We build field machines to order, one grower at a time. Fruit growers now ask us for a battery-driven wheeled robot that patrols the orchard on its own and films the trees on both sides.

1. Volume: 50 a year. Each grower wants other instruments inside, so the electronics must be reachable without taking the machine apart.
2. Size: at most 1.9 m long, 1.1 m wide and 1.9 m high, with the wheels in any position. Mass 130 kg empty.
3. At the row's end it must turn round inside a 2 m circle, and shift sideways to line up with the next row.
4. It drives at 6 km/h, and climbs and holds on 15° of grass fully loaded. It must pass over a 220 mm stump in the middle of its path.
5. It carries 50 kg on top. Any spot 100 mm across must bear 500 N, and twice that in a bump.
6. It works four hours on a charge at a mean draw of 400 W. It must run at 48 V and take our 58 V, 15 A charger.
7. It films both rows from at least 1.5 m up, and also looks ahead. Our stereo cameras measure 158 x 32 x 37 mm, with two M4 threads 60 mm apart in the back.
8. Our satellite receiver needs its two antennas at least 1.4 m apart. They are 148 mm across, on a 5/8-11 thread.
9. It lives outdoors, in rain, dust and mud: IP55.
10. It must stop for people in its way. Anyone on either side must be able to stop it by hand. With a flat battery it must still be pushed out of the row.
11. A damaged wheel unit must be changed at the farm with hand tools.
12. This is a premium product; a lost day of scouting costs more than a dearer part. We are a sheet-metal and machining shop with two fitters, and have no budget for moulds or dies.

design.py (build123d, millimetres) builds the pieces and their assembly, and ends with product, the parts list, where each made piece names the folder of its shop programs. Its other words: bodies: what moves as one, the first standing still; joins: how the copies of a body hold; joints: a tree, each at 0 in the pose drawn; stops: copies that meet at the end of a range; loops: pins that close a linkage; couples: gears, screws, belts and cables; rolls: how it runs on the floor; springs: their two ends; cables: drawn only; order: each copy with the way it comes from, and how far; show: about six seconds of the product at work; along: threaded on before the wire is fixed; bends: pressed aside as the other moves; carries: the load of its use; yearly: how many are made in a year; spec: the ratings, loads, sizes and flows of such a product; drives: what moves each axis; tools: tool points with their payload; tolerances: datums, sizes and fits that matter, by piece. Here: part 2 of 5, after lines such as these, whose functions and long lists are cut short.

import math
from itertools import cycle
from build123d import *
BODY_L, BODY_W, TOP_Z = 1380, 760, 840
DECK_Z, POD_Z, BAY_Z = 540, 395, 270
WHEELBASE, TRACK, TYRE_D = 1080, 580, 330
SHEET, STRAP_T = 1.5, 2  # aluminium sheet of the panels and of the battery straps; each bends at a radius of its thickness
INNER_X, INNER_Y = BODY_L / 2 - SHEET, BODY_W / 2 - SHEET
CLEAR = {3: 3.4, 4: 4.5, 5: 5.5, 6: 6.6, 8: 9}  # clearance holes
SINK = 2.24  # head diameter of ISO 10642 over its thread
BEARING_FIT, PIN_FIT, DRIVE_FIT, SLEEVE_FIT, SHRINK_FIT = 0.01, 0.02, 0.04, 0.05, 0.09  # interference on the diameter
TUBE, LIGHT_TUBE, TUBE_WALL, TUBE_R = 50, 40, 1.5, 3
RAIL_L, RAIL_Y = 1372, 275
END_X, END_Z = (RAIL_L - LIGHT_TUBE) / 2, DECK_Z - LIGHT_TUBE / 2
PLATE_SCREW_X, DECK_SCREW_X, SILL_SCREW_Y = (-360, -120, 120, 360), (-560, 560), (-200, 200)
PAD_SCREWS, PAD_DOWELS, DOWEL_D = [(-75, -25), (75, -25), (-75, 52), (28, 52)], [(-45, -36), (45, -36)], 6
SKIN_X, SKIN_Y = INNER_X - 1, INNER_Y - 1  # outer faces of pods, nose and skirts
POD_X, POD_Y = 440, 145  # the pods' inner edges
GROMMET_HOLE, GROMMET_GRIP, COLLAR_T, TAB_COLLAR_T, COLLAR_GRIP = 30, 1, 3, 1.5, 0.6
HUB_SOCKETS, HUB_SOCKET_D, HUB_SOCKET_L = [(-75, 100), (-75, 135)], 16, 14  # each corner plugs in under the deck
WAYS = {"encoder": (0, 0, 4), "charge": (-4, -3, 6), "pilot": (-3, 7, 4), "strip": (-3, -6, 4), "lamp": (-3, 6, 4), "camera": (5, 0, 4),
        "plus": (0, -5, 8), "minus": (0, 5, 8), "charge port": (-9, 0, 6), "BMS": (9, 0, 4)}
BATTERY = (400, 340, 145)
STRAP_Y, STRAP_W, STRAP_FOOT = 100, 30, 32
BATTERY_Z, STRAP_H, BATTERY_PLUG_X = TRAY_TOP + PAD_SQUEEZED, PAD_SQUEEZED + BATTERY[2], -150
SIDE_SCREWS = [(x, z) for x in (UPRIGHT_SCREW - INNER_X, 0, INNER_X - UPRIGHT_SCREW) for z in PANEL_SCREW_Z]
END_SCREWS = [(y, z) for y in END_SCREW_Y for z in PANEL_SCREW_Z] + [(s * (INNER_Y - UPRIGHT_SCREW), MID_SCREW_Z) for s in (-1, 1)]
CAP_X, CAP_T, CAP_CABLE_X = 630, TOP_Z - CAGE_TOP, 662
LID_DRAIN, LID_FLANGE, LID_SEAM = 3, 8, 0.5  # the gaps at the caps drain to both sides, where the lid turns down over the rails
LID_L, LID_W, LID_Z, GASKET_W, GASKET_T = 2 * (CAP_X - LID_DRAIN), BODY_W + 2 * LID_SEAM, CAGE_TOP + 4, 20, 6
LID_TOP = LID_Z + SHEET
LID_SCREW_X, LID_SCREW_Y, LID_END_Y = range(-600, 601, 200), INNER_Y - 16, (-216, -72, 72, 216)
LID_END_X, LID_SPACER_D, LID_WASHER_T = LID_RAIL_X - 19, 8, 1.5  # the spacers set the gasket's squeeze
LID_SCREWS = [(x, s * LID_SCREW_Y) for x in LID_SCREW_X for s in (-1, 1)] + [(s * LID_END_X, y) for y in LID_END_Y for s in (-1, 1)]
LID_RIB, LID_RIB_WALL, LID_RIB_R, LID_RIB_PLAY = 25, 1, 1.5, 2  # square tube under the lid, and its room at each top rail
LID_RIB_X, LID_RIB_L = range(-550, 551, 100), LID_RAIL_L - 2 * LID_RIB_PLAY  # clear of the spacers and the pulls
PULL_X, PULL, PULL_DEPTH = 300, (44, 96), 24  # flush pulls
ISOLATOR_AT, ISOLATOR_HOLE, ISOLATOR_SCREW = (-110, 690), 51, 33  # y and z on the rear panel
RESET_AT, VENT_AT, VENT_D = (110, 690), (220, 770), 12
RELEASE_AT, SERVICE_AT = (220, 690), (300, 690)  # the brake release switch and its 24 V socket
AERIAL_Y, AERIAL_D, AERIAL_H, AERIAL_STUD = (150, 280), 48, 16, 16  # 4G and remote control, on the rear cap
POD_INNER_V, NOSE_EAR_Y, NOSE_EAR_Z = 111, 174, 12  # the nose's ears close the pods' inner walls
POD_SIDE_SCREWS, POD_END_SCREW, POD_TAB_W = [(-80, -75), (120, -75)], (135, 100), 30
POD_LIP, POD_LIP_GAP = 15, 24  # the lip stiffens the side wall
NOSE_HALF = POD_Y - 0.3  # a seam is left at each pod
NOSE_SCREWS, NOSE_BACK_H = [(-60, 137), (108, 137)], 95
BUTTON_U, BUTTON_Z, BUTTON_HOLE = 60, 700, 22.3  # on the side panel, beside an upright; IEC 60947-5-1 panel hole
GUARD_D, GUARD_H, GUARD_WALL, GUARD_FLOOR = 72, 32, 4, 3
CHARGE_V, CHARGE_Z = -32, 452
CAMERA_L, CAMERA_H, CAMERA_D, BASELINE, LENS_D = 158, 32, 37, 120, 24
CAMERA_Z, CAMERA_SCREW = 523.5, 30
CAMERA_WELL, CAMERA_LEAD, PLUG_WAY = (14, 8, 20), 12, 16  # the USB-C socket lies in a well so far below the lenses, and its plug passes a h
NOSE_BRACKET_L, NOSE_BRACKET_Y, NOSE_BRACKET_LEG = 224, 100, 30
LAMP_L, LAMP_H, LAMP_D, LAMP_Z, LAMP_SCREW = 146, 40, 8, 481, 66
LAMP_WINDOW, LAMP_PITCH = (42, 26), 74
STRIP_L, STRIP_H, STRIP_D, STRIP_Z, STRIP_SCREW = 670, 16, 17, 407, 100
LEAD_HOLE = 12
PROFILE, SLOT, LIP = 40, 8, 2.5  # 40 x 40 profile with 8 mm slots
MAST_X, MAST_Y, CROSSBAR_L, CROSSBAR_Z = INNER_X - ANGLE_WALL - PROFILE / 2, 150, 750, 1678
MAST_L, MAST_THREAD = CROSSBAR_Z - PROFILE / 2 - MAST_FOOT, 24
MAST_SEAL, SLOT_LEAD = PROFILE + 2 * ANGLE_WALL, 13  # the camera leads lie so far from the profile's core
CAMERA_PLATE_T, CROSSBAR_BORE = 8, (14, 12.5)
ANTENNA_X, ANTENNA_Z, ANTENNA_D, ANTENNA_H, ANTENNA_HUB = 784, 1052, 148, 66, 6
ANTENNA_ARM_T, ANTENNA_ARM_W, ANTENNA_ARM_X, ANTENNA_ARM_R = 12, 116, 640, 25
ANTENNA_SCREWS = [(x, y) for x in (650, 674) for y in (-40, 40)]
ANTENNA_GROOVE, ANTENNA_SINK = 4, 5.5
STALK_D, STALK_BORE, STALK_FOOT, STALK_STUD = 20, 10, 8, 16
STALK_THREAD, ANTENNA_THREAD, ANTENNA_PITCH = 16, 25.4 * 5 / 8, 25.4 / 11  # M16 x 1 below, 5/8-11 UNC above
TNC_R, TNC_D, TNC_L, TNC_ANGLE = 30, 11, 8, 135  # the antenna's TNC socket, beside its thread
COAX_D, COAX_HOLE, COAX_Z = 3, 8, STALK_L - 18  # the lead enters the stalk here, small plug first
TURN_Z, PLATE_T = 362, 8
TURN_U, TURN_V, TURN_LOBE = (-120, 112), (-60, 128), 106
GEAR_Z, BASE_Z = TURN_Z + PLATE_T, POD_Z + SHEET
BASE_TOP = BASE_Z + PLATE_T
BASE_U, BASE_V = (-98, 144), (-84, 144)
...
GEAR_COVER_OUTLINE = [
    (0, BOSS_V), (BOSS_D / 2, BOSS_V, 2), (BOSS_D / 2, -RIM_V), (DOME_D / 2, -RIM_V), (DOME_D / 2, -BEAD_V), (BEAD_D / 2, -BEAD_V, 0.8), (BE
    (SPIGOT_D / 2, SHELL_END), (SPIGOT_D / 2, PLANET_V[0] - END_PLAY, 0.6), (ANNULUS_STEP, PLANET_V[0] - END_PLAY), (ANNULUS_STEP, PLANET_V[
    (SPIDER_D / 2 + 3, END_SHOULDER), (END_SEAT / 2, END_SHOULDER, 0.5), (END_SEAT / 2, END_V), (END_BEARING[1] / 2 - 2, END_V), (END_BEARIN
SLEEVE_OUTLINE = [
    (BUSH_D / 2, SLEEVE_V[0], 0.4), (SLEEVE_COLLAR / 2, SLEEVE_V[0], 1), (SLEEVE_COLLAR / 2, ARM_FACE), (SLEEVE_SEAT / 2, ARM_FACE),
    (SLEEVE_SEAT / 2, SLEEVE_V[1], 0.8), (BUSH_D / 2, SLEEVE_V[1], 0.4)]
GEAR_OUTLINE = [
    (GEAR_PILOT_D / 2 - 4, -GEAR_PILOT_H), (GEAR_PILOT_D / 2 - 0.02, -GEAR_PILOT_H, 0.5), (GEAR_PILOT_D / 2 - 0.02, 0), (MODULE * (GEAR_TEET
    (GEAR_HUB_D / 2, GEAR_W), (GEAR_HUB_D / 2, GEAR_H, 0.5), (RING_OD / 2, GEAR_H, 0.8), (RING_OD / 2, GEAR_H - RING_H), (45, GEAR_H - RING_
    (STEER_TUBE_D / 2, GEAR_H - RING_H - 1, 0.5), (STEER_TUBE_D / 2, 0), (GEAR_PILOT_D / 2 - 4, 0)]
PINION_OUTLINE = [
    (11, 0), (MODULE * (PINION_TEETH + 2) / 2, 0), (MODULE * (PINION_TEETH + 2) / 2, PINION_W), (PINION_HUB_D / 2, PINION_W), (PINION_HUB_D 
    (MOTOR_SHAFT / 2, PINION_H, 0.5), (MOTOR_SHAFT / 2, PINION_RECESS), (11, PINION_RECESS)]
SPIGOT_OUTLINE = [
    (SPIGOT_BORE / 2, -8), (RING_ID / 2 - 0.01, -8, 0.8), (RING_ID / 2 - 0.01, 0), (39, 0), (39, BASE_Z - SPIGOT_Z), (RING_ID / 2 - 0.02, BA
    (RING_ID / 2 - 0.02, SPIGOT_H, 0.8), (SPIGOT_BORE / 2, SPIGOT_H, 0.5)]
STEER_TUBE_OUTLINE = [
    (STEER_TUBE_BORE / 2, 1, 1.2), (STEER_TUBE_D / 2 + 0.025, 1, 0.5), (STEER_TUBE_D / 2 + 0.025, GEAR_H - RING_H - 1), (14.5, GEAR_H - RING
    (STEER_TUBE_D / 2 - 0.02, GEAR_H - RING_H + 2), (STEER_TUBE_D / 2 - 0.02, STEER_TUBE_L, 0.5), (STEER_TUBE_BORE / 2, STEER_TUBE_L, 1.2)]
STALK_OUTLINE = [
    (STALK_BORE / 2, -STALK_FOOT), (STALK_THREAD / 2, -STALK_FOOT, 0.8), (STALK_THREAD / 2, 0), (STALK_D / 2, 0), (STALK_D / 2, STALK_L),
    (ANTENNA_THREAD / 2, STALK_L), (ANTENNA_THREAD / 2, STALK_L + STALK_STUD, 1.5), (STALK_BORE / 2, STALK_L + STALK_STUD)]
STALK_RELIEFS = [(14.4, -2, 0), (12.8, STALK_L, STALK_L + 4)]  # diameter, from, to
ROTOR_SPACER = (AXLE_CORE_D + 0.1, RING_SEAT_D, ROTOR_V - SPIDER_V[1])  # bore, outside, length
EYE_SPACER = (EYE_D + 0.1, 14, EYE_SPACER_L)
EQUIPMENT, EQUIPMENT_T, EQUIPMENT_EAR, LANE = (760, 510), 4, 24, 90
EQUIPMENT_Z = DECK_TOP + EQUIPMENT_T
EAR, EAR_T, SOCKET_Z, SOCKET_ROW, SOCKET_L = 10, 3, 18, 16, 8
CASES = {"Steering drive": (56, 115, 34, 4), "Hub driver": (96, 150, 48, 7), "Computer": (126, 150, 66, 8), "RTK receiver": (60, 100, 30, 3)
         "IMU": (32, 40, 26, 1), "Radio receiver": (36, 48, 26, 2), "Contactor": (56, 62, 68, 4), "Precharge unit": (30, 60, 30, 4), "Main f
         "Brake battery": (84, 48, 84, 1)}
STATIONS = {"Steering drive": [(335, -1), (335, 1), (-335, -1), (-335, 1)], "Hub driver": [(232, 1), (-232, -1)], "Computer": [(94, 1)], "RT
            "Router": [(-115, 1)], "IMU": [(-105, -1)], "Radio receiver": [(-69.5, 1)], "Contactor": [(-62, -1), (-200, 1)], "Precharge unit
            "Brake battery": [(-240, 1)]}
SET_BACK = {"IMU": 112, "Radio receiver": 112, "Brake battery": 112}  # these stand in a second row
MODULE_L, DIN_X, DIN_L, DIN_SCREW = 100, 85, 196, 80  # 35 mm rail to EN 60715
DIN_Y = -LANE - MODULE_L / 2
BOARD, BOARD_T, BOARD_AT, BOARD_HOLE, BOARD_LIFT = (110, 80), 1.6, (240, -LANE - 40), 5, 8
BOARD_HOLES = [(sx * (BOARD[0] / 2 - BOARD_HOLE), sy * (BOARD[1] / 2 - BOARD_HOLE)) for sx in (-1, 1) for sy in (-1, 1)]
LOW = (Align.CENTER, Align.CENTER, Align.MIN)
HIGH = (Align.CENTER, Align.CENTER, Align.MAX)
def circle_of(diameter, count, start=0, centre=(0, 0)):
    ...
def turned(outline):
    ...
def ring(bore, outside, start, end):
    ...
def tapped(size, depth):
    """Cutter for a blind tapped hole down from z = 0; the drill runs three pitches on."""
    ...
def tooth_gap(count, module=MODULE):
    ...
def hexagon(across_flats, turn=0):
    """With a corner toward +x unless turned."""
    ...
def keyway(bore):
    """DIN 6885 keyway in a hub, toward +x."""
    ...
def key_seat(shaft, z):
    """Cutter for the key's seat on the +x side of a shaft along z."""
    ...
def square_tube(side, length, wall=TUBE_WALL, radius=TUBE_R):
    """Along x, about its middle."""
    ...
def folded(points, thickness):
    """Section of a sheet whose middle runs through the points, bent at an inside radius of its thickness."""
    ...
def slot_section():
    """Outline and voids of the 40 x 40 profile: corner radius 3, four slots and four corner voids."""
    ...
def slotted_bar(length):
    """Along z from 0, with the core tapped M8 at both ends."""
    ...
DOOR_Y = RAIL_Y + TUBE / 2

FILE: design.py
def box_panel(length, screws, holes=(), lid=False):
    """Its lower edge is y = 0. Along the lid it ends under the lid's flange."""
    with BuildPart() as part:
        with BuildSketch():
            Rectangle(length, TOP_Z - DECK_Z, align=(Align.CENTER, Align.MIN))
            with Locations([(x, z - DECK_Z) for x, z in screws]):
                Circle(2.5, mode=Mode.SUBTRACT)
            for x, z, diameter in holes:
                with Locations((x, z - DECK_Z)):
                    Circle(diameter / 2, mode=Mode.SUBTRACT)
            if lid:
                with Locations((0, LID_TOP - LID_FLANGE - LID_SEAM - DECK_Z)):
                    Rectangle(2 * CAP_X, 2 * LID_FLANGE, align=(Align.CENTER, Align.MIN), mode=Mode.SUBTRACT)
        extrude(amount=SHEET)
    return part.part


def make_side_panel():
    """Its stop button comes at the front on the left, and at the rear on the right."""
    return box_panel(BODY_L, SIDE_SCREWS, [(-WHEELBASE / 2 - BUTTON_U, BUTTON_Z, BUTTON_HOLE)], lid=True)


def make_front_panel():
    return box_panel(2 * INNER_Y - 0.5, END_SCREWS)


def make_rear_panel():
    holes = [(*RESET_AT, BUTTON_HOLE), (*SERVICE_AT, BUTTON_HOLE), (*VENT_AT, VENT_D + 0.3)]
    for y, z in (ISOLATOR_AT, RELEASE_AT):
        holes += [(y, z, ISOLATOR_HOLE), (y - ISOLATOR_SCREW, z, CLEAR[4]), (y + ISOLATOR_SCREW, z, CLEAR[4])]
    return box_panel(2 * INNER_Y - 0.5, END_SCREWS, [(-y, z, diameter) for y, z, diameter in holes])


def make_lid():
    """Its flanges shed the rain over the side panels, and keep the gasket squeezed between the screws."""
    side, hem = (LID_W - SHEET) / 2, SHEET - LID_FLANGE
    with BuildPart() as part:
        extrude(Plane.YZ * folded([(-side, hem), (-side, SHEET / 2), (side, SHEET / 2), (side, hem)], SHEET), amount=LID_L / 2, both=True)
        with BuildSketch():
            with Locations(LID_SCREWS):
                Circle(2.5)
            with GridLocations(2 * PULL_X, 0, 2, 1):
                RectangleRounded(PULL[0] + 0.5, PULL[1] + 0.5, 6)
        extrude(amount=SHEET, mode=Mode.SUBTRACT)
    return part.part


def make_lid_rib():
    """Its ends rest on the ledges. It is bonded to a masked strip of the lid with two-part methacrylate, in a comb jig on a flat table."""
    return square_tube(LID_RIB, LID_RIB_L, LID_RIB_WALL, LID_RIB_R)


def make_lid_gasket():
    with BuildPart() as part:
        with BuildSketch():
            Rectangle(2 * LID_END_X + GASKET_W, 2 * LID_SCREW_Y + GASKET_W)
            Rectangle(2 * LID_END_X - GASKET_W, 2 * LID_SCREW_Y - GASKET_W, mode=Mode.SUBTRACT)
            with Locations(LID_SCREWS):
                Circle((LID_SPACER_D - COLLAR_GRIP) / 2, mode=Mode.SUBTRACT)
        extrude(amount=GASKET_T)
    return part.part


# ---- Pods and nose ----
POD_U, POD_V = (POD_X - WHEELBASE / 2, SKIN_X - WHEELBASE / 2), (TRACK / 2 - SKIN_Y, TRACK / 2 - POD_Y)


def pod(mirrored=False, socket=False):
    """Three walls round the steering axis, on tabs that lie under the base plate. Those at the front left and the rear right are of the other hand."""
    inner, end, side = POD_U[0] + SHEET / 2, POD_U[1] - SHEET / 2, POD_V[0] + SHEET / 2
    with BuildPart() as part:
        walls = folded([(inner, POD_INNER_V), (inner, side), (end, side), (end, POD_V[1])], SHEET)
        extrude(Plane.XY.offset(2 * SHEET) * walls, amount=DECK_Z - POD_Z - 2 * SHEET, dir=(0, 0, 1))
        for u, v in POD_SIDE_SCREWS:
            extrude(Plane.YZ.offset(u) * folded([(side, 3 * SHEET), (side, SHEET / 2), (v + 7, SHEET / 2)], SHEET), amount=POD_TAB_W / 2, both=True)
        u, v = POD_END_SCREW
        extrude(Plane.XZ.offset(-v) * folded([(end, 3 * SHEET), (end, SHEET / 2), (u - 7, SHEET / 2)], SHEET), amount=POD_TAB_W / 2, both=True)
        top, middle, reach = DECK_Z - POD_Z, (inner + end) / 2, (end - inner) / 2 - POD_LIP_GAP
        with Locations((middle, side, top)):
            Box(2 * (reach + SHEET), 2 * SHEET, 4 * SHEET, mode=Mode.SUBTRACT)
        extrude(Plane.YZ.offset(middle) * folded([(side, top - 3 * SHEET), (side, top - SHEET / 2), (side + POD_LIP, top - SHEET / 2)], SHEET), amount=reach, both=True)
        with Locations(*POD_SIDE_SCREWS, POD_END_SCREW):
            Hole(2.5, 2 * SHEET)
        with Locations((inner, TRACK / 2 - DOOR_Y - 1, DECK_Z - TUBE - 1 - POD_Z)):
            Box(2 * SHEET, TRACK, 2 * TUBE, align=(Align.CENTER, Align.MIN, Align.MIN), mode=Mode.SUBTRACT)  # the chassis rail passes here
        if socket:
            with Locations(Location((end, CHARGE_V, CHARGE_Z - POD_Z), (0, 90, 0))):
                Hole(BUTTON_HOLE / 2, SHEET)
        if mirrored:
            mirror(about=Plane.YZ, mode=Mode.REPLACE)
    return part.part


def make_plain_pod():
    return pod()


def make_mirrored_pod():
    return pod(mirrored=True)


def make_socket_pod():
    return pod(mirrored=True, socket=True)


def centre_panel(fittings):
    """The tray between two pods. Its origin lies above the middle of the axle line."""
    back, front, half = POD_U[0] + SHEET / 2, POD_U[1] - SHEET / 2, NOSE_HALF
    screws = [(u, s * (TRACK / 2 - v)) for u, v in NOSE_SCREWS for s in (-1, 1)]
    with BuildPart() as part:
        extrude(Plane.XZ * folded([(back, NOSE_BACK_H), (back, SHEET / 2), (front, SHEET / 2), (front, DECK_Z - POD_Z)], SHEET), amount=half, both=True)
        with Locations((back, 0, NOSE_EAR_Z)):
            Box(SHEET, 2 * NOSE_EAR_Y, NOSE_BACK_H - NOSE_EAR_Z, align=LOW)
        with BuildSketch():
            with Locations([(u, y - math.copysign(5, y)) for u, y in screws]):
                RectangleRounded(22, 24, 4)
        extrude(amount=SHEET)
        with Locations(screws):
            Hole(2.5)
        with Locations((0, 0)):
            Hole(3)  # drain
        if fittings:
            with Locations([(END_X - WHEELBASE / 2, s * NOSE_BRACKET_Y) for s in (-1, 1)]):
                Hole(LEAD_HOLE / 2)  # the driver's way to the nose bracket's screws
            with BuildSketch(Plane.YZ.offset(front)):
                for z, screw, lead, drop in ((CAMERA_Z, CAMERA_SCREW, PLUG_WAY, CAMERA_LEAD), (LAMP_Z, LAMP_SCREW, LEAD_HOLE, 0), (STRIP_Z, STRIP_SCREW, 6, 0)):
                    with Locations((0, z - POD_Z)):
                        with Locations((0, -drop)):
                            Circle(lead / 2)
                        with Locations((-screw, 0), (screw, 0)):
                            Circle(CLEAR[4] / 2)
            extrude(amount=SHEET, both=True, mode=Mode.SUBTRACT)
    return part.part


def make_nose_panel():
    return centre_panel(fittings=True)


def make_tail_panel():
    return centre_panel(fittings=False)


def make_nose_bracket():
    """It hangs the nose's wall from the end tube. Its origin is where the wall meets the tube's underside."""
    lamp, middle = LAMP_Z - END_Z + LIGHT_TUBE / 2, -SHEET / 2
    with BuildPart() as part:
        extrude(Plane.XZ * folded([(-NOSE_BRACKET_LEG, middle), (middle, middle), (middle, -NOSE_BRACKET_LEG)], SHEET), amount=NOSE_BRACKET_L / 2, both=True)
        with Locations([(-LIGHT_TUBE / 2, s * NOSE_BRACKET_Y) for s in (-1, 1)]):
            Hole(CLEAR[6] / 2)
        with Locations(Location((0, 0, lamp), (0, 90, 0))):
            Hole(LEAD_HOLE / 2)
            with Locations((0, -LAMP_SCREW), (0, LAMP_SCREW)):
                Hole(CLEAR[4] / 2)
    return part.part


def make_stop_guard():
    with BuildPart() as part:
        Cylinder(GUARD_D / 2, GUARD_H, align=LOW)
        with Locations((0, 0, GUARD_FLOOR)):
            Cylinder(GUARD_D / 2 - GUARD_WALL, GUARD_H, align=LOW, mode=Mode.SUBTRACT)
        fillet(part.edges().group_by(Axis.Z)[-1], 1.5)
        Hole(BUTTON_HOLE / 2 + 0.1)
    return part.part


# ---- Mast and antennas ----
def make_mast_post():
    return slotted_bar(MAST_L)


def make_mast_seal():
    """It is squeezed into the notch in the cap, and fills the post's four slots. The camera's lead slips in through a slit, which the adhesive shuts."""
    with BuildPart() as part:
        with BuildSketch():
            RectangleRounded(MAST_SEAL + 2 * COLLAR_GRIP, MAST_SEAL + 2 * COLLAR_GRIP, 2 + COLLAR_GRIP)
            Polygon(*slot_section()[0], align=None, mode=Mode.SUBTRACT)
            with Locations((0, SLOT_LEAD)):
                Circle(2, mode=Mode.SUBTRACT)
                Rectangle(1, SLOT_LEAD, align=(Align.CENTER, Align.MAX), mode=Mode.SUBTRACT)
        extrude(amount=COLLAR_T)
    return part.part


def make_crossbar():
    """Its +y is up."""
    with BuildPart() as part:
        add(slotted_bar(CROSSBAR_L))
        with Locations([Location((0, PROFILE / 2, CROSSBAR_L / 2 + s * MAST_Y), (-90, 0, 0)) for s in (-1, 1)]):
            CounterBoreHole(CLEAR[8] / 2, CROSSBAR_BORE[0] / 2, CROSSBAR_BORE[1], PROFILE)
    return part.part


def make_camera_plate():
    with BuildPart() as part:
        with BuildSketch():
            RectangleRounded(PROFILE, PROFILE, 3)
            SlotOverall(2 * CAMERA_SCREW + 20, 20)
            with Locations((0, -PROFILE / 2)):
                SlotOverall(20, 8, rotation=90, mode=Mode.SUBTRACT)  # for the camera's lead
        extrude(amount=CAMERA_PLATE_T)
        with Locations((0, 0, CAMERA_PLATE_T)):
            CounterSinkHole(CLEAR[8] / 2, 8 * SINK / 2, counter_sink_angle=90)
        with Locations((-CAMERA_SCREW, 0), (CAMERA_SCREW, 0)):
            Hole(CLEAR[4] / 2)
    return part.part


def make_antenna_arm():
    """Its origin lies under the stalk."""
    back, edge = ANTENNA_ARM_X - ANTENNA_X, BODY_L / 2 - ANTENNA_X
    lean = math.atan2(ANTENNA_ARM_W / 2, edge) - math.acos(ANTENNA_ARM_R / math.hypot(edge, ANTENNA_ARM_W / 2))
    x, y = ANTENNA_ARM_R * math.cos(lean), ANTENNA_ARM_R * math.sin(lean)
    with BuildPart() as part:
        with BuildSketch() as outline:
            with BuildLine():
                Polyline((x, y), (edge, ANTENNA_ARM_W / 2), (back, ANTENNA_ARM_W / 2), (back, -ANTENNA_ARM_W / 2), (edge, -ANTENNA_ARM_W / 2), (x, -y))
                ThreePointArc((x, -y), (ANTENNA_ARM_R, 0), (x, y))
            make_face()
            fillet(outline.vertices().group_by(Axis.X)[0], 5)
        extrude(amount=ANTENNA_ARM_T)
        Hole(STALK_THREAD / 2)
        with Locations([(x - ANTENNA_X, y, ANTENNA_ARM_T) for x, y in ANTENNA_SCREWS]):
            CounterBoreHole(CLEAR[5] / 2, 5, ANTENNA_SINK)
        with BuildSketch():
            SlotCenterPoint(((CAP_CABLE_X - ANTENNA_X) / 2, 0), (0, 0), 6)
        extrude(amount=ANTENNA_GROOVE, mode=Mode.SUBTRACT)
    return part.part


def make_antenna_stalk():
    with BuildPart() as part:
        add(turned(STALK_OUTLINE))
        for diameter, start, end in STALK_RELIEFS:
            add(ring(diameter, STALK_D + 2, start, end), mode=Mode.SUBTRACT)
        with Locations(Location((STALK_D / 2, 0, COAX_Z), (0, 90, 0))):
            Hole(COAX_HOLE / 2, STALK_D / 2)
    return part.part


# ---- Steering ----
MOTOR_SCREWS = circle_of(MOTOR_PCD, 4, 45, PINION_AT)
KINGPIN_SCREWS, RING_HOLES = (circle_of(pcd, RING_SCREWS, 180 / RING_SCREWS) for pcd in (KINGPIN_PCD, RING_PCD))
ENCODER_SCREWS = circle_of(ENCODER_PCD, 2)
COVER_SCREWS = [*POD_SIDE_SCREWS, POD_END_SCREW, *NOSE_SCREWS]
FORK_HOLES = [(PIVOT_U + u, PIVOT_V + v) for u, v in FORK_SCREWS] + [(STRUT_U + u, STRUT_V) for u in LUG_SCREWS]


def make_base_plate():
    with BuildPart() as part:
        with BuildSketch():
            with Locations((sum(BASE_U) / 2, sum(BASE_V) / 2)):
                RectangleRounded(BASE_U[1] - BASE_U[0], BASE_V[1] - BASE_V[0], 4)
            with Locations((MAST_X - WHEELBASE / 2, BASE_V[1])):
                SlotOverall(20, 12, rotation=90, mode=Mode.SUBTRACT)  # the driver's way to the mast bolt
        extrude(amount=PLATE_T)
        Hole(RING_ID / 2)
        with Locations(PINION_AT):
            Hole(MOTOR_PILOT / 2)
        with Locations(KINGPIN_SCREWS + MOTOR_SCREWS):
            Hole(CLEAR[5] / 2)
        with Locations(PAD_SCREWS):
            Hole(3)  # M6
        with Locations(COVER_SCREWS):
            Hole(2)  # M4
        with Locations(PAD_DOWELS):
            Hole(DOWEL_D / 2)
        with Locations(STOP_POSTS):
            Hole(STOP_D / 2)
    return part.part


def turning_plate(hand, pilot):
    with BuildPart() as part:
        with BuildSketch() as outline:
            with Locations((sum(TURN_U) / 2, sum(TURN_V) / 2)):
                RectangleRounded(TURN_U[1] - TURN_U[0], TURN_V[1] - TURN_V[0], 3)
            Circle(TURN_LOBE)
            fillet(outline.vertices().filter_by(lambda p: abs(math.hypot(p.X, p.Y) - TURN_LOBE) < 0.01), 10)
            with Locations(Rot(0, 0, WAY_ANGLE)):
                SlotCenterPoint((WAY_L / 2, 0), (WAY_L, 0), WAY_W, mode=Mode.SUBTRACT)  # the hub leads' way
        extrude(amount=PLATE_T)
        Hole(pilot / 2)
        with Locations(RING_HOLES):
            Hole(2.5)  # M5
        with Locations(DUCT_SCREWS):
            Hole(2)  # M4
        with Locations((0, -STOP_R)):
            Hole(STOP_D / 2)
        with Locations([(u, v, PLATE_T) for u, v in FORK_HOLES]):
            CounterSinkHole(CLEAR[5] / 2, 5 * SINK / 2, counter_sink_angle=90)
        if hand < 0:
            mirror(about=Plane.YZ, mode=Mode.REPLACE)
    return part.part


def make_turning_plate_a(pilot=GEAR_PILOT_D):
    return turning_plate(1, pilot)


def make_turning_plate_b(pilot=GEAR_PILOT_D):
    return turning_plate(-1, pilot)

def make_steering_gear():
    with BuildPart() as part:
        add(turned(GEAR_OUTLINE))
        gap = extrude(tooth_gap(GEAR_TEETH), amount=GEAR_W, dir=(0, 0, 1), mode=Mode.PRIVATE)
        with PolarLocations(0, GEAR_TEETH, start_angle=GEAR_PHASE):
            add(gap, mode=Mode.SUBTRACT)
        with Locations(RING_HOLES):
            Hole(CLEAR[5] / 2)
        add(ring(*GEAR_POCKET, 0, GEAR_POCKET_H), mode=Mode.SUBTRACT)
        with BuildSketch():
            for angle in (WAY_ANGLE, 180 - WAY_ANGLE):  # the hub leads' way through the pilot, on either hand
                Rectangle(GEAR_PILOT_D, WAY_W, rotation=angle, align=(Align.MIN, Align.CENTER))
        extrude(amount=-GEAR_PILOT_H, mode=Mode.SUBTRACT)
    return part.part


def make_pinion():
    with BuildPart() as part:
        add(turned(PINION_OUTLINE))
        gap = extrude(tooth_gap(PINION_TEETH), amount=PINION_W, dir=(0, 0, 1), mode=Mode.PRIVATE)
        with PolarLocations(0, PINION_TEETH, start_angle=180 / PINION_TEETH):
            add(gap, mode=Mode.SUBTRACT)
        extrude(keyway(MOTOR_SHAFT), amount=PINION_H, mode=Mode.SUBTRACT)
    return part.part


ENCODER_THREAD = 8


def make_kingpin_spigot():
    with BuildPart() as part:
        add(turned(SPIGOT_OUTLINE))
        with Locations(KINGPIN_SCREWS):
            Hole(CLEAR[5] / 2)
        with Locations([(x, y, SPIGOT_H) for x, y in ENCODER_SCREWS]):
            add(tapped(3, ENCODER_THREAD), mode=Mode.SUBTRACT)
    return part.part


def make_steering_tube():
    return turned(STEER_TUBE_OUTLINE)


def make_cable_cover():
    """It hangs below z = 0, with its flanges on both sides of the tread."""
    near, far, middle = DUCT_V[0] + SHEET / 2, DUCT_V[1] - SHEET / 2, -SHEET / 2
    with BuildPart() as part:
        extrude(Plane.YZ * folded([(near, -DUCT_H), (near, middle), (far, middle), (far, -DUCT_H)], SHEET), amount=DUCT_U, both=True)
        with Locations(DUCT_SCREWS):
            Hole(CLEAR[4] / 2)
    return part.part


# ---- Suspension ----
FORK_DROP, LUG_DROP, FORK_THREAD = TURN_Z - PIVOT_Z, TURN_Z - STRUT_Z, 10


def make_pivot_bracket():
    """Its origin is the middle of the pivot."""
    with BuildPart() as part:
        with BuildSketch(Plane.XZ) as side:
            Polygon((FORK_U[0], FORK_DROP), (FORK_U[0], -FORK_R), (10, -FORK_R), (FORK_U[1], 0), (FORK_U[1], FORK_DROP), align=None)
            fillet(side.vertices().group_by(Axis.Y)[0], 12)
        extrude(amount=FORK_W / 2, both=True)
        with Locations((0, 0, FORK_DROP - FORK_WEB)):
            Box(4 * FORK_W, FORK_GAP, 2 * FORK_W, align=HIGH, mode=Mode.SUBTRACT)
        Cylinder(PIVOT_D / 2, FORK_W, rotation=(90, 0, 0), mode=Mode.SUBTRACT)
        with Locations([(u, v, FORK_DROP) for u, v in FORK_SCREWS]):
            add(tapped(5, FORK_THREAD), mode=Mode.SUBTRACT)
    return part.part


def lug_slot():
    with BuildSketch() as sketch:
        with Locations((LUG_SLOT, 0)):
            RectangleRounded(LUG_U[1] - LUG_SLOT + 10, LUG_GAP, 4.5, align=(Align.MIN, Align.CENTER))
    return sketch.face()


def make_strut_lug():
    """Its origin is the middle of the strut's upper eye."""
    with BuildPart() as part:
        with BuildSketch(Plane.XZ) as side:
            Polygon((LUG_U[0], LUG_DROP), (LUG_U[0], LUG_DROP - PLATE_T), (-LUG_R, LUG_DROP - PLATE_T), (-LUG_R, 0), (LUG_R, 0), (LUG_U[1], LUG_DROP), align=None)
            Circle(LUG_R)
            fillet(side.vertices().sort_by_distance((-LUG_R, LUG_DROP - PLATE_T))[0], 4.5)
        extrude(amount=LUG_W / 2, both=True)
        extrude(lug_slot(), amount=LUG_W, both=True, mode=Mode.SUBTRACT)
        Cylinder(EYE_D / 2, LUG_W, rotation=(90, 0, 0), mode=Mode.SUBTRACT)
        with Locations([(u, 0) for u in LUG_SCREWS]):
            Hole(2.5)  # M5
    return part.part


PINCH_SINK, PINCH_CLEAR, PINCH_THREAD = 8, 8, 25  # the screw runs free up to the second, past the hexagon


def arm_outline():
    half = ARM_W / 2
    x, y = circle_of(2 * ARM_NOSE_R, 1, 2 * math.degrees(math.atan2(half, ARM_NOSE_R)))[0]  # where the taper meets the nose
    with BuildSketch() as sketch:
        with BuildLine():
            Polyline((x, -y), (ARM_NOSE_R, -half), (ARM_END, -half), (ARM_END, FOOT_W), (FOOT_START, FOOT_W), (FOOT_START, half), (ARM_NOSE_R, half), (x, y))
            ThreePointArc((x, y), (-ARM_NOSE_R, 0), (x, -y))
        make_face()
        fillet(sketch.vertices().sort_by_distance((FOOT_START, half))[0], 7)
        fillet(sketch.vertices().filter_by(lambda p: p.X == ARM_END or p.Y == FOOT_W), 2)
    return sketch.sketch


def arm_windows():
    with BuildSketch() as sketch:
        for start, end in ARM_WINDOWS:
            with Locations(((start + end) / 2, sum(ARM_WINDOW_W) / 2)):
                RectangleRounded(end - start, ARM_WINDOW_W[1] - ARM_WINDOW_W[0], ARM_R)
    return sketch.sketch


def make_swing_arm():
    """From the pivot along x to the axle, with the foot toward +y."""
    with BuildPart() as part:
        extrude(arm_outline(), amount=ARM_T / 2, both=True)
        extrude(arm_windows(), amount=ARM_T / 2, both=True, mode=Mode.SUBTRACT)
        Hole(SLEEVE_D / 2)
        extrude(Pos(ARM_L, 0) * hexagon(ARM_HEX + HEX_PLAY, 30), amount=ARM_T / 2, both=True, mode=Mode.SUBTRACT)
        with Locations((SLIT_END + SLIT_SAW / 2, 0)):
            Cylinder(SLIT_SAW / 2, ARM_SLIT, rotation=(90, 0, 0), mode=Mode.SUBTRACT)
        with Locations(ARM_EYE):
            Hole(EYE_D / 2)
        with Locations(ARM_CLIP):
            Hole(2)  # M4
        with Locations(Location((PINCH_AT, -ARM_W / 2, 0), (90, 0, 0))):
            CounterBoreHole(CLEAR[6] / 2, 5.5, PINCH_SINK, ARM_W / 2 + PINCH_CLEAR)
        with Locations(Location((PINCH_AT, 0, 0), (90, 0, 0))):
            add(tapped(6, PINCH_THREAD), mode=Mode.SUBTRACT)
    return part.part


def make_pivot_sleeve():
    return turned(SLEEVE_OUTLINE)


def make_eye_spacer():
    return ring(*EYE_SPACER[:2], 0, EYE_SPACER[2])


# ---- Hub drive ----
AXLE_THREAD, CARRIER_THREAD, HEX_END = 10, 9, SPIDER_V[1] + 0.5
BRAKE_SCREWS, CARRIER_SCREWS = circle_of(BRAKE_PCD, 3, 60), circle_of(CARRIER_PCD, 4)[1:]
SHELL_HOLES, GEAR_COVER_HOLES = circle_of(SHELL_PCD, SHELL_SCREWS), circle_of(SHELL_PCD, 3, 180 / SHELL_SCREWS)
SHELL_THREAD, RIM_THREAD = 7.5, 11.5
PLANETS, SPIDER_WINDOWS, ANNULUS_PINS = circle_of(ORBIT, 3), circle_of(SPIDER_HOLES[0], 3, 60), circle_of(ANNULUS_PCD, 3, 90)


def make_axle():
    with BuildPart() as part:
        add(turned(AXLE_OUTLINE))
        for across_flats, turn, start, end in ((AXLE_HEX, 0, HEX_END, END_V), (ARM_HEX, 30, ARM_FACE, ARM_FACE + ARM_T)):  # for the planet carrier and the arm
            with BuildSketch(Plane.XY.offset(start)):
                Circle(AXLE_D)
                add(hexagon(across_flats, turn), mode=Mode.SUBTRACT)
            extrude(amount=end - start, mode=Mode.SUBTRACT)
        with Locations((AXLE_NOTCH[1] - ARM_HEX / 2, 0, ARM_V)):
            Box(AXLE_D, AXLE_D, AXLE_NOTCH[0], align=(Align.MAX, Align.CENTER, Align.CENTER), mode=Mode.SUBTRACT)
        with Locations([(x, y, (MAIN_V + NECK_END) / 2) for x, y in HUB_LEADS]):
            Cylinder(HUB_LEAD_HOLE / 2, NECK_END - MAIN_V + 1, mode=Mode.SUBTRACT)
        with Locations([Location((x, y, MAIN_V - MAIN_PLAY), (180, 0, 0)) for x, y in CARRIER_SCREWS]):
            add(tapped(5, CARRIER_THREAD), mode=Mode.SUBTRACT)
        with Locations(Location((0, 0, AXLE_NOSE), (180, 0, 0))):
            add(tapped(4, AXLE_THREAD), mode=Mode.SUBTRACT)
    return part.part


def make_rotor_spacer():
    return ring(*ROTOR_SPACER[:2], 0, ROTOR_SPACER[2])


def wire_way():
    """The room behind the brake in which the power lead is joined to the stator's wires."""
    with BuildSketch(Plane.XY.offset(CARRIER_V)) as sketch:
        SlotCenterPoint((sum(WIRE_WAY_R) / 2, 0), (WIRE_WAY_R[1], 0), WIRE_WAY[0])
    return sketch.sketch


def make_stator_carrier():
    with BuildPart() as part:
        add(turned(CARRIER_OUTLINE))
        with Locations(HUB_LEADS):
            Hole(HUB_LEAD_HOLE / 2)
        with Locations(CARRIER_SCREWS):
            Hole(CLEAR[5] / 2)
        extrude(wire_way(), amount=WIRE_WAY[1], mode=Mode.SUBTRACT)
        with Locations(Location((STATOR_ID / 2 + 2, 0, WIRE_V), (0, 90, 0))):
            Hole(WIRE_HOLE / 2, STATOR_ID / 2 - WIRE_WAY_R[1] - 4)
        with Locations(Location((0, STATOR_ID / 2, sum(STATOR_V) / 2), (90, 0, 0))):
            Hole(STATOR_PIN[0] / 2, STATOR_PIN[1])
        with Locations(BRAKE_SCREWS):
            Hole(1.5)  # M3
    return part.part


def make_rotor_hub():
    with BuildPart() as part:
        add(turned(ROTOR_HUB_OUTLINE))
        with Locations([(s * (ROTOR_FLATS / 2 + 2), 0, ROTOR_WEB[0]) for s in (-1, 1)]):
            Box(4, ROTOR_HUB_D, ROTOR_HUB_D, align=LOW, mode=Mode.SUBTRACT)  # flats for the rotor and the brake disc
    return part.part


def hub_gear(outline, count, span, phase):
    """A wheel of the planetary stage, with its first gap at the phase, in pitches from +x."""
    with BuildPart() as part:
        add(turned(outline))
        with BuildSketch(Plane.XY.offset(span[0])):
            with PolarLocations(0, abs(count), start_angle=360 * phase / abs(count)):
                add(tooth_gap(count, HUB_MODULE))
        extrude(amount=span[1] - span[0], dir=(0, 0, 1), mode=Mode.SUBTRACT)
    return part.part


def make_sun_gear():
    return hub_gear(SUN_OUTLINE, SUN_TEETH, SUN_V, 0.5)


def make_planet_gear():
    return hub_gear(PLANET_OUTLINE, PLANET_TEETH, PLANET_V, 0)


def make_ring_gear():
    with BuildPart() as part:
        add(hub_gear(ANNULUS_OUTLINE, -ANNULUS_TEETH, PLANET_V, 0.5))
        with Locations(ANNULUS_PINS):
            Hole((ANNULUS_PIN[0] + 0.1) / 2)
    return part.part


def make_planet_carrier():
    with BuildPart() as part:
        add(turned(SPIDER_OUTLINE))
        extrude(hexagon(AXLE_HEX + HEX_PLAY), amount=END_V, dir=(0, 0, 1), mode=Mode.SUBTRACT)
        with Locations(PLANETS):
            Hole(PLANET_PIN_HOLE / 2)
        with Locations(SPIDER_WINDOWS):
            Hole(SPIDER_HOLES[1] / 2)  # the sun's mesh is seen and greased through these
    return part.part


def make_hub_shell():
    with BuildPart() as part:
        add(turned(SHELL_OUTLINE))
        with Locations([(x, y, BEAD_V) for x, y in SHELL_HOLES]):
            add(tapped(4, SHELL_THREAD), mode=Mode.SUBTRACT)
        for holes, size, depth in ((SHELL_HOLES, 4, RIM_THREAD), (GEAR_COVER_HOLES, 3, SHELL_THREAD)):
            with Locations([Location((x, y, SHELL_END), (180, 0, 0)) for x, y in holes]):
                add(tapped(size, depth), mode=Mode.SUBTRACT)
        with Locations(ANNULUS_PINS):
            Hole(ANNULUS_PIN_HOLE / 2)
    return part.part


def oring_groove(v):
    return ring(SHELL_BORE - 2 * ORING_GROOVE[1], RIM_D, v - ORING_GROOVE[0] / 2, v + ORING_GROOVE[0] / 2)


def make_hub_cover():
    with BuildPart() as part:
        add(turned(COVER_OUTLINE))
        add(oring_groove(ORING_V[1]), mode=Mode.SUBTRACT)
        add(ring(0, CIRCLIP[0], MAIN_V - CIRCLIP[2], MAIN_V), mode=Mode.SUBTRACT)
        add(ring(*COVER_RECESS, BEAD_V, COVER_V[1]), mode=Mode.SUBTRACT)
        with Locations(SHELL_HOLES):
            Hole(CLEAR[4] / 2)
    return part.part


def make_gear_cover():
    with BuildPart() as part:
        add(turned(GEAR_COVER_OUTLINE))
        add(oring_groove(ORING_V[0]), mode=Mode.SUBTRACT)
        add(ring(DOME_D, HUB_FACE_D, BOSS_V, HUB_GROOVE_V), mode=Mode.SUBTRACT)
        fillet(part.edges().filter_by(GeomType.CIRCLE).filter_by(lambda e: abs(e.radius - DOME_D / 2) < 0.01).sort_by(Axis.Z)[0], DOME_R)
        with Locations(SHELL_HOLES):
            Hole(CLEAR[4] / 2)
        with Locations([Location((x, y, -BEAD_V), (180, 0, 0)) for x, y in GEAR_COVER_HOLES]):
            CounterSinkHole(CLEAR[3] / 2, 3 * SINK / 2, counter_sink_angle=90)
    return part.part


def make_rim_ring():
    """The rim's outer flange. With it off, the tyre leaves the closed hub."""
    with BuildPart() as part:
        with BuildSketch():
            Circle(RIM_D / 2)
            Circle(RIM_BORE / 2, mode=Mode.SUBTRACT)
            with Locations(SHELL_HOLES):
                Circle(CLEAR[4] / 2, mode=Mode.SUBTRACT)
        extrude(amount=RIM_V - BEAD_V)
    return part.part


# ---- Equipment ----
def station(name, k=0):
    """Where a cased unit stands: its origin is the foot of its socket face, which looks at the cable lane."""
    x, side = STATIONS[name][k]
    return Pos(x, side * (LANE + SET_BACK.get(name, 0)), EQUIPMENT_Z) * Rot(0, 0, 0 if side > 0 else 180)


def ear_holes(name):
    width, length = CASES[name][:2]
    return [(s * (width + EAR) / 2, y) for s in (-1, 1) for y in ((12, length - 12) if length > 120 else (length / 2,))]


UNIT_SCREWS = [tuple((station(name, k) * Pos(hole)).position)[:2] for name in CASES for k in range(len(STATIONS[name])) for hole in ear_holes(name)]
DIN_SCREWS = [(DIN_X + s * DIN_SCREW, DIN_Y) for s in (-1, 1)]
BOARD_SCREWS = [(BOARD_AT[0] + x, BOARD_AT[1] + y) for x, y in BOARD_HOLES]


def make_equipment_plate():
    with BuildPart() as part:
        with BuildSketch():
            RectangleRounded(*EQUIPMENT, 8)
            with Locations([(x, 0) for x in PLATE_SCREW_X]):
                SlotCenterToCenter(2 * RAIL_Y, EQUIPMENT_EAR, rotation=90)
            with Locations([(x, s * RAIL_Y) for x in PLATE_SCREW_X for s in (-1, 1)]):
                Circle(CLEAR[6] / 2, mode=Mode.SUBTRACT)
            with Locations((BATTERY_PLUG_X, 0)):
                Circle(GROMMET_HOLE / 2, mode=Mode.SUBTRACT)
            with Locations(UNIT_SCREWS + DIN_SCREWS):
                Circle(2, mode=Mode.SUBTRACT)  # M4
            with Locations(BOARD_SCREWS):
                Circle(1.5, mode=Mode.SUBTRACT)  # M3
        extrude(amount=EQUIPMENT_T)
    return part.part


def make_controller_board():
    with BuildPart() as part:
        with BuildSketch():
            RectangleRounded(*BOARD, 3)
            with Locations(BOARD_HOLES):
                Circle(1.6, mode=Mode.SUBTRACT)
        extrude(amount=BOARD_T)
    return part.part


# ---- Bought parts ----
def socket_screw(outline, across_flats, top, depth):
    with BuildPart() as part:
        add(outline)
        with BuildSketch(Plane.XY.offset(top)):
            RegularPolygon(across_flats / 2, 6, major_radius=False)
        extrude(amount=-depth, mode=Mode.SUBTRACT)
    return part.part


def cap_screw(size, length):
    head, key = {3: (5.5, 2.5), 4: (7, 3), 5: (8.5, 4), 6: (10, 5), 8: (13, 6)}[size]
    return socket_screw(turned([(0, -length), (size / 2, -length, 0.1 * size), (size / 2, 0), (head / 2, 0), (head / 2, size, 0.1 * size), (0, size)]), key, size, 0.55 * size)


def button_screw(size, length):
    head, height, key = 1.9 * size, 0.55 * size, {3: 2, 4: 2.5, 5: 3}[size]
    with BuildPart() as part:
        with BuildSketch(Plane.XZ):
            with BuildLine():
                Polyline((0.4 * size, height), (0, height), (0, -length), (0.4 * size, -length), (size / 2, 0.1 * size - length), (size / 2, 0), (head / 2, 0), (head / 2, 0.15 * height))
                RadiusArc((head / 2, 0.15 * height), (0.4 * size, height), -size)
            make_face()
        revolve(axis=Axis.Z)
    return socket_screw(part.part, key, height, 0.6 * height)


def sunk_screw(size, length):
    head = SINK * size
    return socket_screw(turned([(0, -length), (size / 2, -length, 0.1 * size), (size / 2, (size - head) / 2), (head / 2, 0), (0, 0)]), {3: 2, 5: 3, 8: 5}[size], 0, 0.4 * size)


def shoulder_screw(shoulder, length, size, thread, head, height):
    """ISO 7379."""
    outline = [(0, -length - thread), (size / 2, -length - thread, 0.6), (size / 2, -length), (shoulder / 2 - 0.02, -length, 0.3), (shoulder / 2 - 0.02, 0),
               (head / 2, 0), (head / 2, height, 1), (0, height)]
    return socket_screw(turned(outline), shoulder / 2, height, height / 2)


def hex_nut(size, across_flats, height, collar=0):
    with BuildPart() as part:
        with BuildSketch():
            RegularPolygon(across_flats / 2, 6, major_radius=False)
        extrude(amount=height)
        if collar:
            Cylinder(across_flats / 2 - 0.5, height + collar, align=LOW)
        Hole(size / 2)
    return part.part


def dowel(diameter, length):
    return turned([(0, 0), (diameter / 2, 0, 0.1 * diameter), (diameter / 2, length, 0.1 * diameter), (0, length)])


def knurled_pin(diameter, length, knurl):
    """The knurl runs from z = 0."""
    r, lead_in = diameter / 2, 0.1 * diameter
    return turned([(0, 0), (r + DRIVE_FIT / 2, 0, lead_in), (r + DRIVE_FIT / 2, knurl), (r, knurl), (r, length, lead_in), (0, length)])


def bearing_rings(bore, outside, width):
    split = bore + 0.32 * (outside - bore)
    return ring(bore, split, 0, width), ring(split + 0.1, outside, 0, width)


def grommet(sheet, *leads, hand=1):
    """Split, so that it closes round leads that have their plugs on. The split is not drawn"""
    r = GROMMET_HOLE / 2
    with BuildPart() as part:
        add(turned([(0, -3), (r - 0.5, -3), (r + 1.4, 0), (r + GROMMET_GRIP, 0), (r + GROMMET_GRIP, sheet), (r + 2.5, sheet), (r + 2.5, sheet + 2), (0, sheet + 2)]))
        for x, y, diameter in map(WAYS.get, leads):
            with Locations((hand * x, y)):
                Hole(diameter / 2)
    return part.part


def make_groove_seal():
    """It fills the antenna arm's groove round the lead."""
    with BuildPart() as part:
        with BuildSketch(Plane.YZ):
            with Locations((0, ANTENNA_GROOVE / 2)):
                Rectangle(6, ANTENNA_GROOVE)
                Circle(1.5, mode=Mode.SUBTRACT)
        extrude(amount=-10)
    return part.part


def make_key():
    with BuildPart() as part:
        with BuildSketch(Plane.YZ):
            SlotOverall(KEY_L, KEY, rotation=90)
        extrude(amount=KEY)
    return part.part


def make_tyre():
    """Stretched over its seats, and squeezed between the hub cover and the rim ring."""
    seat, bead = BEAD_D / 2 - BEAD_GRIP, BEAD_V + BEAD_GRIP
    half, crown = TYRE_W / 2, TYRE_D / 2 - LUG_H
    shoulder = (crown - 9, half - 13)
    with BuildPart() as lug:
        with BuildSketch(Plane.XZ):
            Polygon((crown - 28, -10), (TYRE_D / 2 + 3, -10), (TYRE_D / 2 + 3, 6), (TYRE_D / 2 - 8, half - 8), (crown - 28, half - 4), align=None)
        extrude(amount=half, both=True)
        Cylinder(TYRE_D / 2, TYRE_W, rotation=(0, 0, 180), mode=Mode.INTERSECT)
        with BuildSketch(Plane.YZ):
            Polygon((-22, -3), (-7, -3), (13, 24), (22, half), (7, half), (-3, 26), align=None)
        extrude(amount=TYRE_D, mode=Mode.INTERSECT)
    with BuildPart() as part:
        with BuildSketch(Plane.XZ):
            with BuildLine():
                Polyline((RIM_D / 2, -bead), (seat, -bead), (seat, bead), (RIM_D / 2, bead))
                for s in (-1, 1):
                    ThreePointArc((RIM_D / 2, s * bead), ((RIM_D / 2 + shoulder[0]) / 2, s * half), (shoulder[0], s * shoulder[1]))
                ThreePointArc(shoulder, (crown, 0), (shoulder[0], -shoulder[1]))
            make_face()
        revolve(axis=Axis.Z)
        pair = (lug.part, mirror(lug.part, Plane.XY, mode=Mode.PRIVATE))
        add([pair[k % 2].rotate(Axis.Z, 180 / LUGS * (k + 0.5)) for k in range(2 * LUGS)])
    return part.part


def make_stator():
    with BuildPart() as part:
        add(ring(STATOR_ID, STATOR_OD, *STATOR_V))
        with Locations((0, 0, sum(STATOR_V) / 2)):
            with PolarLocations(STATOR_OD / 2 - 8, 18):
                Box(10, 13, STATOR_V[1] - STATOR_V[0] + 8)  # coils
        with BuildSketch():
            Rectangle(STATOR_PIN[0] + 0.15, SKIRT_R + STATOR_PIN[1] + 0.1, align=(Align.CENTER, Align.MIN))  # keyway
        extrude(amount=STATOR_V[1], mode=Mode.SUBTRACT)
    return part.part


def flatted_bore(start, end, play):
    """Cutter for what sits on the rotor hub's flats."""
    with BuildPart() as part:
        with BuildSketch(Plane.XY.offset(start)):
            Circle((ROTOR_HUB_D + play) / 2)
            Rectangle(ROTOR_FLATS + 0.15, BRAKE_D, mode=Mode.INTERSECT)
        extrude(amount=end - start)
    return part.part


def make_rotor():
    with BuildPart() as part:
        add(turned([(0, ROTOR_WEB[0]), (ROTOR_OD / 2, ROTOR_WEB[0], 1.5), (ROTOR_OD / 2, STATOR_V[1]), (STATOR_OD / 2 + 0.5, STATOR_V[1]), (STATOR_OD / 2 + 0.5, STATOR_V[0]),
                    (ROTOR_OD / 2 - 3, STATOR_V[0]), (ROTOR_OD / 2 - 3, ROTOR_WEB[1]), (0, ROTOR_WEB[1])]))
        add(flatted_bore(*ROTOR_WEB, 0), mode=Mode.SUBTRACT)
        with PolarLocations(42, 6):
            Hole(12)
    return part.part


def make_brake():
    with BuildPart() as part:
        add(ring(BRAKE_BORE, BRAKE_D, BRAKE_V, CARRIER_V))
        add(ring(40, BRAKE_PCD - 8, DISC_V[0] - 0.2, DISC_V[1] + 0.2), mode=Mode.SUBTRACT)
        with Locations([Location((x, y, BRAKE_V), (180, 0, 0)) for x, y in BRAKE_SCREWS]):
            CounterBoreHole(CLEAR[3] / 2, 3, BRAKE_SINK)
    return part.part


def make_brake_disc():
    with BuildPart() as part:
        add(ring(0, BRAKE_PCD - 10, *DISC_V))
        add(flatted_bore(*DISC_V, 0.2), mode=Mode.SUBTRACT)
    return part.part


def make_hub_encoder():
    """The signal lead plugs into the socket on its back."""
    with BuildPart() as part:
        add(ring(RING_SEAT_D + 0.1, BRAKE_BORE - 1, *SENSOR_V))
        with Locations((HUB_LEADS[1][0] + 1, HUB_LEADS[1][1], SENSOR_V[1])):
            Box(6, 11, 4, align=LOW)
    return part.part

def make_circlip():
    with BuildPart() as part:
        add(ring(MAIN_BEARING[1] - 6, CIRCLIP[0], MAIN_V - CIRCLIP[1], MAIN_V))
        with Locations((0, 0, MAIN_V)):
            Box(CIRCLIP[0], 14, 4 * CIRCLIP[1], align=(Align.MIN, Align.CENTER, Align.CENTER), mode=Mode.SUBTRACT)
    return part.part


def make_steering_bearing_inner():
    with BuildPart() as part:
        add(ring(RING_ID, 83.8, 0, RING_H))
        with Locations(KINGPIN_SCREWS):
            Hole(2.5)
    return part.part


def make_steering_bearing_outer():
    with BuildPart() as part:
        add(ring(84, RING_OD, 0, RING_H))
        with Locations([(x, y, RING_H) for x, y in RING_HOLES]):
            CounterBoreHole(CLEAR[5] / 2, 4.75, RING_SINK)
    return part.part


def make_steering_seal():
    """Stretched over the gear's hub; its lip presses on the base plate, clear of the holes."""
    seat, stretch, lip = GEAR_HUB_D / 2, 0.8, BASE_Z - GEAR_Z - GEAR_W + 0.4
    return turned([(seat - stretch, 0), (seat + 5, 0), (seat + 5, 3), (seat + 2.5, 3.5), (seat + 5, lip), (seat + 3.5, lip), (seat - stretch, 3)])


def make_steering_motor():
    with BuildPart() as part:
        add(turned([(8.55, -3), (MOTOR_PILOT / 2 - 0.02, -3, 0.5), (MOTOR_PILOT / 2 - 0.02, 0), (MOTOR_SIZE / 2, 0, 0.5), (MOTOR_SIZE / 2, 56), (MOTOR_SIZE / 2 - 2, 56),
                    (MOTOR_SIZE / 2 - 2, MOTOR_H, 3), (8, MOTOR_H), (8, MOTOR_H + 10), (0, MOTOR_H + 10), (0, 20.5), (8.55, 20.5)]))
        with BuildSketch(Plane.XY.offset(56)):
            RectangleRounded(MOTOR_SIZE, MOTOR_SIZE, 6)
        extrude(amount=94)
        with Locations(circle_of(MOTOR_PCD, 4, 45)):
            Hole(2.5, 10)
    return part.part


def make_steering_output():
    """Its origin is the pinion's underside."""
    with BuildPart() as part:
        add(turned([(0, PINION_RECESS + 0.3), (MOTOR_SHAFT / 2, PINION_RECESS + 0.3, 0.5), (MOTOR_SHAFT / 2, PINION_H), (8.5, PINION_H),
                    (8.5, BASE_TOP - PINION_Z + 20), (0, BASE_TOP - PINION_Z + 20)]))
        add(key_seat(MOTOR_SHAFT, PINION_KEY_Z), mode=Mode.SUBTRACT)
        with Locations((0, 0, PINION_RECESS)):
            Hole(2.5, 13)
    return part.part


def make_steering_encoder():
    with BuildPart() as part:
        add(ring(36, ENCODER_D, 0, ENCODER_H))
        with Locations([(x, y, ENCODER_H) for x, y in ENCODER_SCREWS]):
            CounterBoreHole(CLEAR[3] / 2, 3, ENCODER_SINK)
        with Locations((0, ENCODER_D / 2, ENCODER_H / 2 + 2)):
            Cylinder(4, 10, rotation=(90, 0, 0))
    return part.part


def make_encoder_hub():
    with BuildPart() as part:
        add(ring(STEER_TUBE_D, ENCODER_HUB_D, 0.5, SET_SCREW_Z + 3))
        with Locations(Location((0, -ENCODER_HUB_D / 2, SET_SCREW_Z), (90, 0, 0))):
            Hole(1.5, 7)
    return part.part


def strut_eye():
    with BuildPart() as part:
        with BuildSketch(Plane.XZ):
            Circle(EYE_R)
            Rectangle(2 * EYE_R, STRUT_NECK + 1, align=(Align.CENTER, Align.MAX))
            Circle(EYE_D / 2 + 0.03, mode=Mode.SUBTRACT)
        extrude(amount=EYE_W / 2, both=True)
    return part.part


STRUT_FLOOR, STRUT_LIP = STRUT_NECK + STRUT_WALL, STRUT_COVER_L - STRUT_WALL
STRUT_RIM = STRUT_SHORT - STRUT_FLOOR  # from the lower eye
DAMPER_END, DROOP_STEP = STRUT_RIM - BUMP_RUBBER / 2, STRUT_LONG - STRUT_RIM + STRUT_WALL


def make_strut_cover():
    """It hangs from its eye. The plunger's rim squeezes the rebound rubber on its lip to about half, and then lands on the step in its wall."""
    r, guide = STRUT_D / 2, STRUT_BARREL / 2 + 0.05
    with BuildPart() as part:
        add(turned([(0, -STRUT_NECK), (r, -STRUT_NECK, 1), (r, -STRUT_COVER_L, 1.5), (guide, -STRUT_COVER_L), (guide, -STRUT_LIP), (r - 2.4, -STRUT_LIP),
                    (r - 2.4, -DROOP_STEP), (r - 1.2, -DROOP_STEP), (r - 1.2, -STRUT_FLOOR), (0, -STRUT_FLOOR)]))
        add(strut_eye())
    return part.part


def make_strut_plunger():
    """It hangs from its eye too, and is fitted upside down. The damper in its middle squeezes the bump rubber to half before its rim meets the cover's floor."""
    r, barrel, bore = STRUT_D / 2 - 1.25, STRUT_BARREL / 2, SPRING_D / 2 + 0.5
    with BuildPart() as part:
        add(turned([(0, -STRUT_NECK), (barrel, -STRUT_NECK, 1), (barrel, STRUT_WALL - STRUT_RIM), (r, STRUT_WALL - STRUT_RIM), (r, -STRUT_RIM), (bore, -STRUT_RIM),
                    (bore, -SPRING_SEAT), (DAMPER_D / 2, -SPRING_SEAT), (DAMPER_D / 2, -DAMPER_END), (0, -DAMPER_END)]))
        add(strut_eye())
    return part.part


def make_lead_clip():
    """P-clip for both hub leads, which pass along x."""
    height = HUB_LEAD_D + CLIP_T
    with BuildPart() as part:
        with BuildSketch(Plane.YZ):
            with Locations((-CLIP_REACH, 0)):
                Rectangle(CLIP_REACH + 5, CLIP_T, align=(Align.MIN, Align.MIN))
            with Locations((-CLIP_REACH, height / 2)):
                SlotCenterToCenter(LEAD_PITCH, height)
                SlotCenterToCenter(LEAD_PITCH, HUB_LEAD_D, mode=Mode.SUBTRACT)
        extrude(amount=5, both=True)
        Hole(CLEAR[4] / 2)
    return part.part


def make_camera():
    """It looks along +z."""
    with BuildPart() as part:
        with BuildSketch():
            RectangleRounded(CAMERA_L, CAMERA_H, 14)
        extrude(amount=CAMERA_D)
        fillet(part.edges().group_by(Axis.Z)[-1], 2)
        with Locations([(s * BASELINE / 2, 0, CAMERA_D) for s in (-1, 1)]):
            Hole(LENS_D / 2, 3)
        with Locations((-CAMERA_SCREW, 0), (CAMERA_SCREW, 0)):
            Hole(2, 10)
        with Locations((0, -CAMERA_LEAD)):
            Box(*CAMERA_WELL, align=LOW, mode=Mode.SUBTRACT)
    return part.part


def make_lamp():
    with BuildPart() as part:
        with BuildSketch():
            RectangleRounded(LAMP_L, LAMP_H, 2)
        extrude(amount=LAMP_D)
        with Locations([(s * LAMP_PITCH / 2, 0, 2) for s in (-1, 1)]):
            Box(*LAMP_WINDOW, LAMP_D, align=LOW, mode=Mode.SUBTRACT)
        with Locations((-LAMP_SCREW, 0), (LAMP_SCREW, 0)):
            Hole(2, LAMP_D - 1)
    return part.part


def make_lamp_window():
    with BuildPart() as part:
        Box(*LAMP_WINDOW, 1.5, align=LOW)
    return part.part


def make_contact_strip():
    with BuildPart() as part:
        Box(STRIP_L, STRIP_H, STRIP_D, align=LOW)
        fillet(part.edges().filter_by(Axis.X).group_by(Axis.Z)[-1], 6)
        with Locations((-STRIP_SCREW, 0), (STRIP_SCREW, 0)):
            Hole(2, 8)
    return part.part


def make_antenna():
    with BuildPart() as part:
        Cylinder(ANTENNA_D / 2, ANTENNA_H, align=LOW)
        fillet(part.edges().sort_by(Axis.Z)[-1], 34)
        fillet(part.edges().sort_by(Axis.Z)[0], 2)
        Cylinder(15, ANTENNA_HUB, align=HIGH)
        with Locations((0, 0, -ANTENNA_HUB)):
            Hole(ANTENNA_THREAD / 2, STALK_STUD + 2)
        with Locations((TNC_R, 0)):
            Cylinder(TNC_D / 2, TNC_L, align=HIGH)
    return part.part


def make_aerial():
    """A puck on a hollow stud, through which its lead passes."""
    r = AERIAL_STUD / 2
    return turned([(0, -16), (r, -16, 1), (r, 0), (AERIAL_D / 2, 0), (AERIAL_D / 2, AERIAL_H, 5), (0, AERIAL_H)])


def make_hub_socket():
    r = HUB_SOCKET_D / 2
    return turned([(0, -HUB_SOCKET_L), (r, -HUB_SOCKET_L, 1), (r, 0), (r + 3, 0), (r + 3, 3), (r - 2, 3), (r - 2, 8), (0, 8)])


def make_lid_pull():
    """A closed pocket with a lip for the fingers, toward -x."""
    with BuildPart() as part:
        with BuildSketch():
            RectangleRounded(PULL[0] + 14, PULL[1] + 14, 10)
        extrude(amount=1.5)
        with BuildSketch():
            RectangleRounded(*PULL, 6)
        extrude(amount=-PULL_DEPTH)
        with BuildSketch():
            RectangleRounded(PULL[0] - 4, PULL[1] - 4, 4)
        extrude(amount=2 - PULL_DEPTH, mode=Mode.SUBTRACT)
        with BuildSketch():
            with Locations((6, 0)):
                RectangleRounded(PULL[0] - 16, PULL[1] - 4, 4)
        extrude(amount=1.5, mode=Mode.SUBTRACT)
    return part.part


BARREL_L = 34


def panel_fitting(head, height):
    """A fitting with an M22 barrel below z = 0."""
    return turned([(0, -BARREL_L), (11, -BARREL_L, 1), (11, 0), (head / 2, 0), (head / 2, height, 1), (0, height)])


def make_stop_mushroom():
    with BuildPart() as part:
        Cylinder(9, 3, align=LOW)
        with Locations((0, 0, 3)):
            Cylinder(19, 10, align=LOW)
        fillet(part.edges().sort_by(Axis.Z)[-1], 6)
    return part.part


def make_rotary_switch():
    with BuildPart() as part:
        add(turned([(0, -45), (25, -45, 2), (25, 0), (ISOLATOR_SCREW + 7, 0), (ISOLATOR_SCREW + 7, 10, 2), (22, 10), (22, 18, 2), (0, 18)]))
        with Locations((0, 0, 18)):
            Box(10, 40, 14, align=LOW)
        with Locations((-ISOLATOR_SCREW, 0), (ISOLATOR_SCREW, 0)):
            Hole(2, 8)
    return part.part


def make_battery():
    with BuildPart() as part:
        Box(*BATTERY, align=LOW)
        with Locations((0, -STRAP_Y, BATTERY[2] - STRAP_T), (0, STRAP_Y, BATTERY[2] - STRAP_T)):
            Box(2 * BATTERY[0], STRAP_W + 1, STRAP_T, align=LOW, mode=Mode.SUBTRACT)
        chamfer(part.edges().filter_by(Axis.Y).filter_by(lambda e: abs(e.center().X) == BATTERY[0] / 2), 1.5)
        with Locations((BATTERY_PLUG_X, 0, BATTERY[2])):
            Box(36, 36, 14, align=LOW)
    return part.part
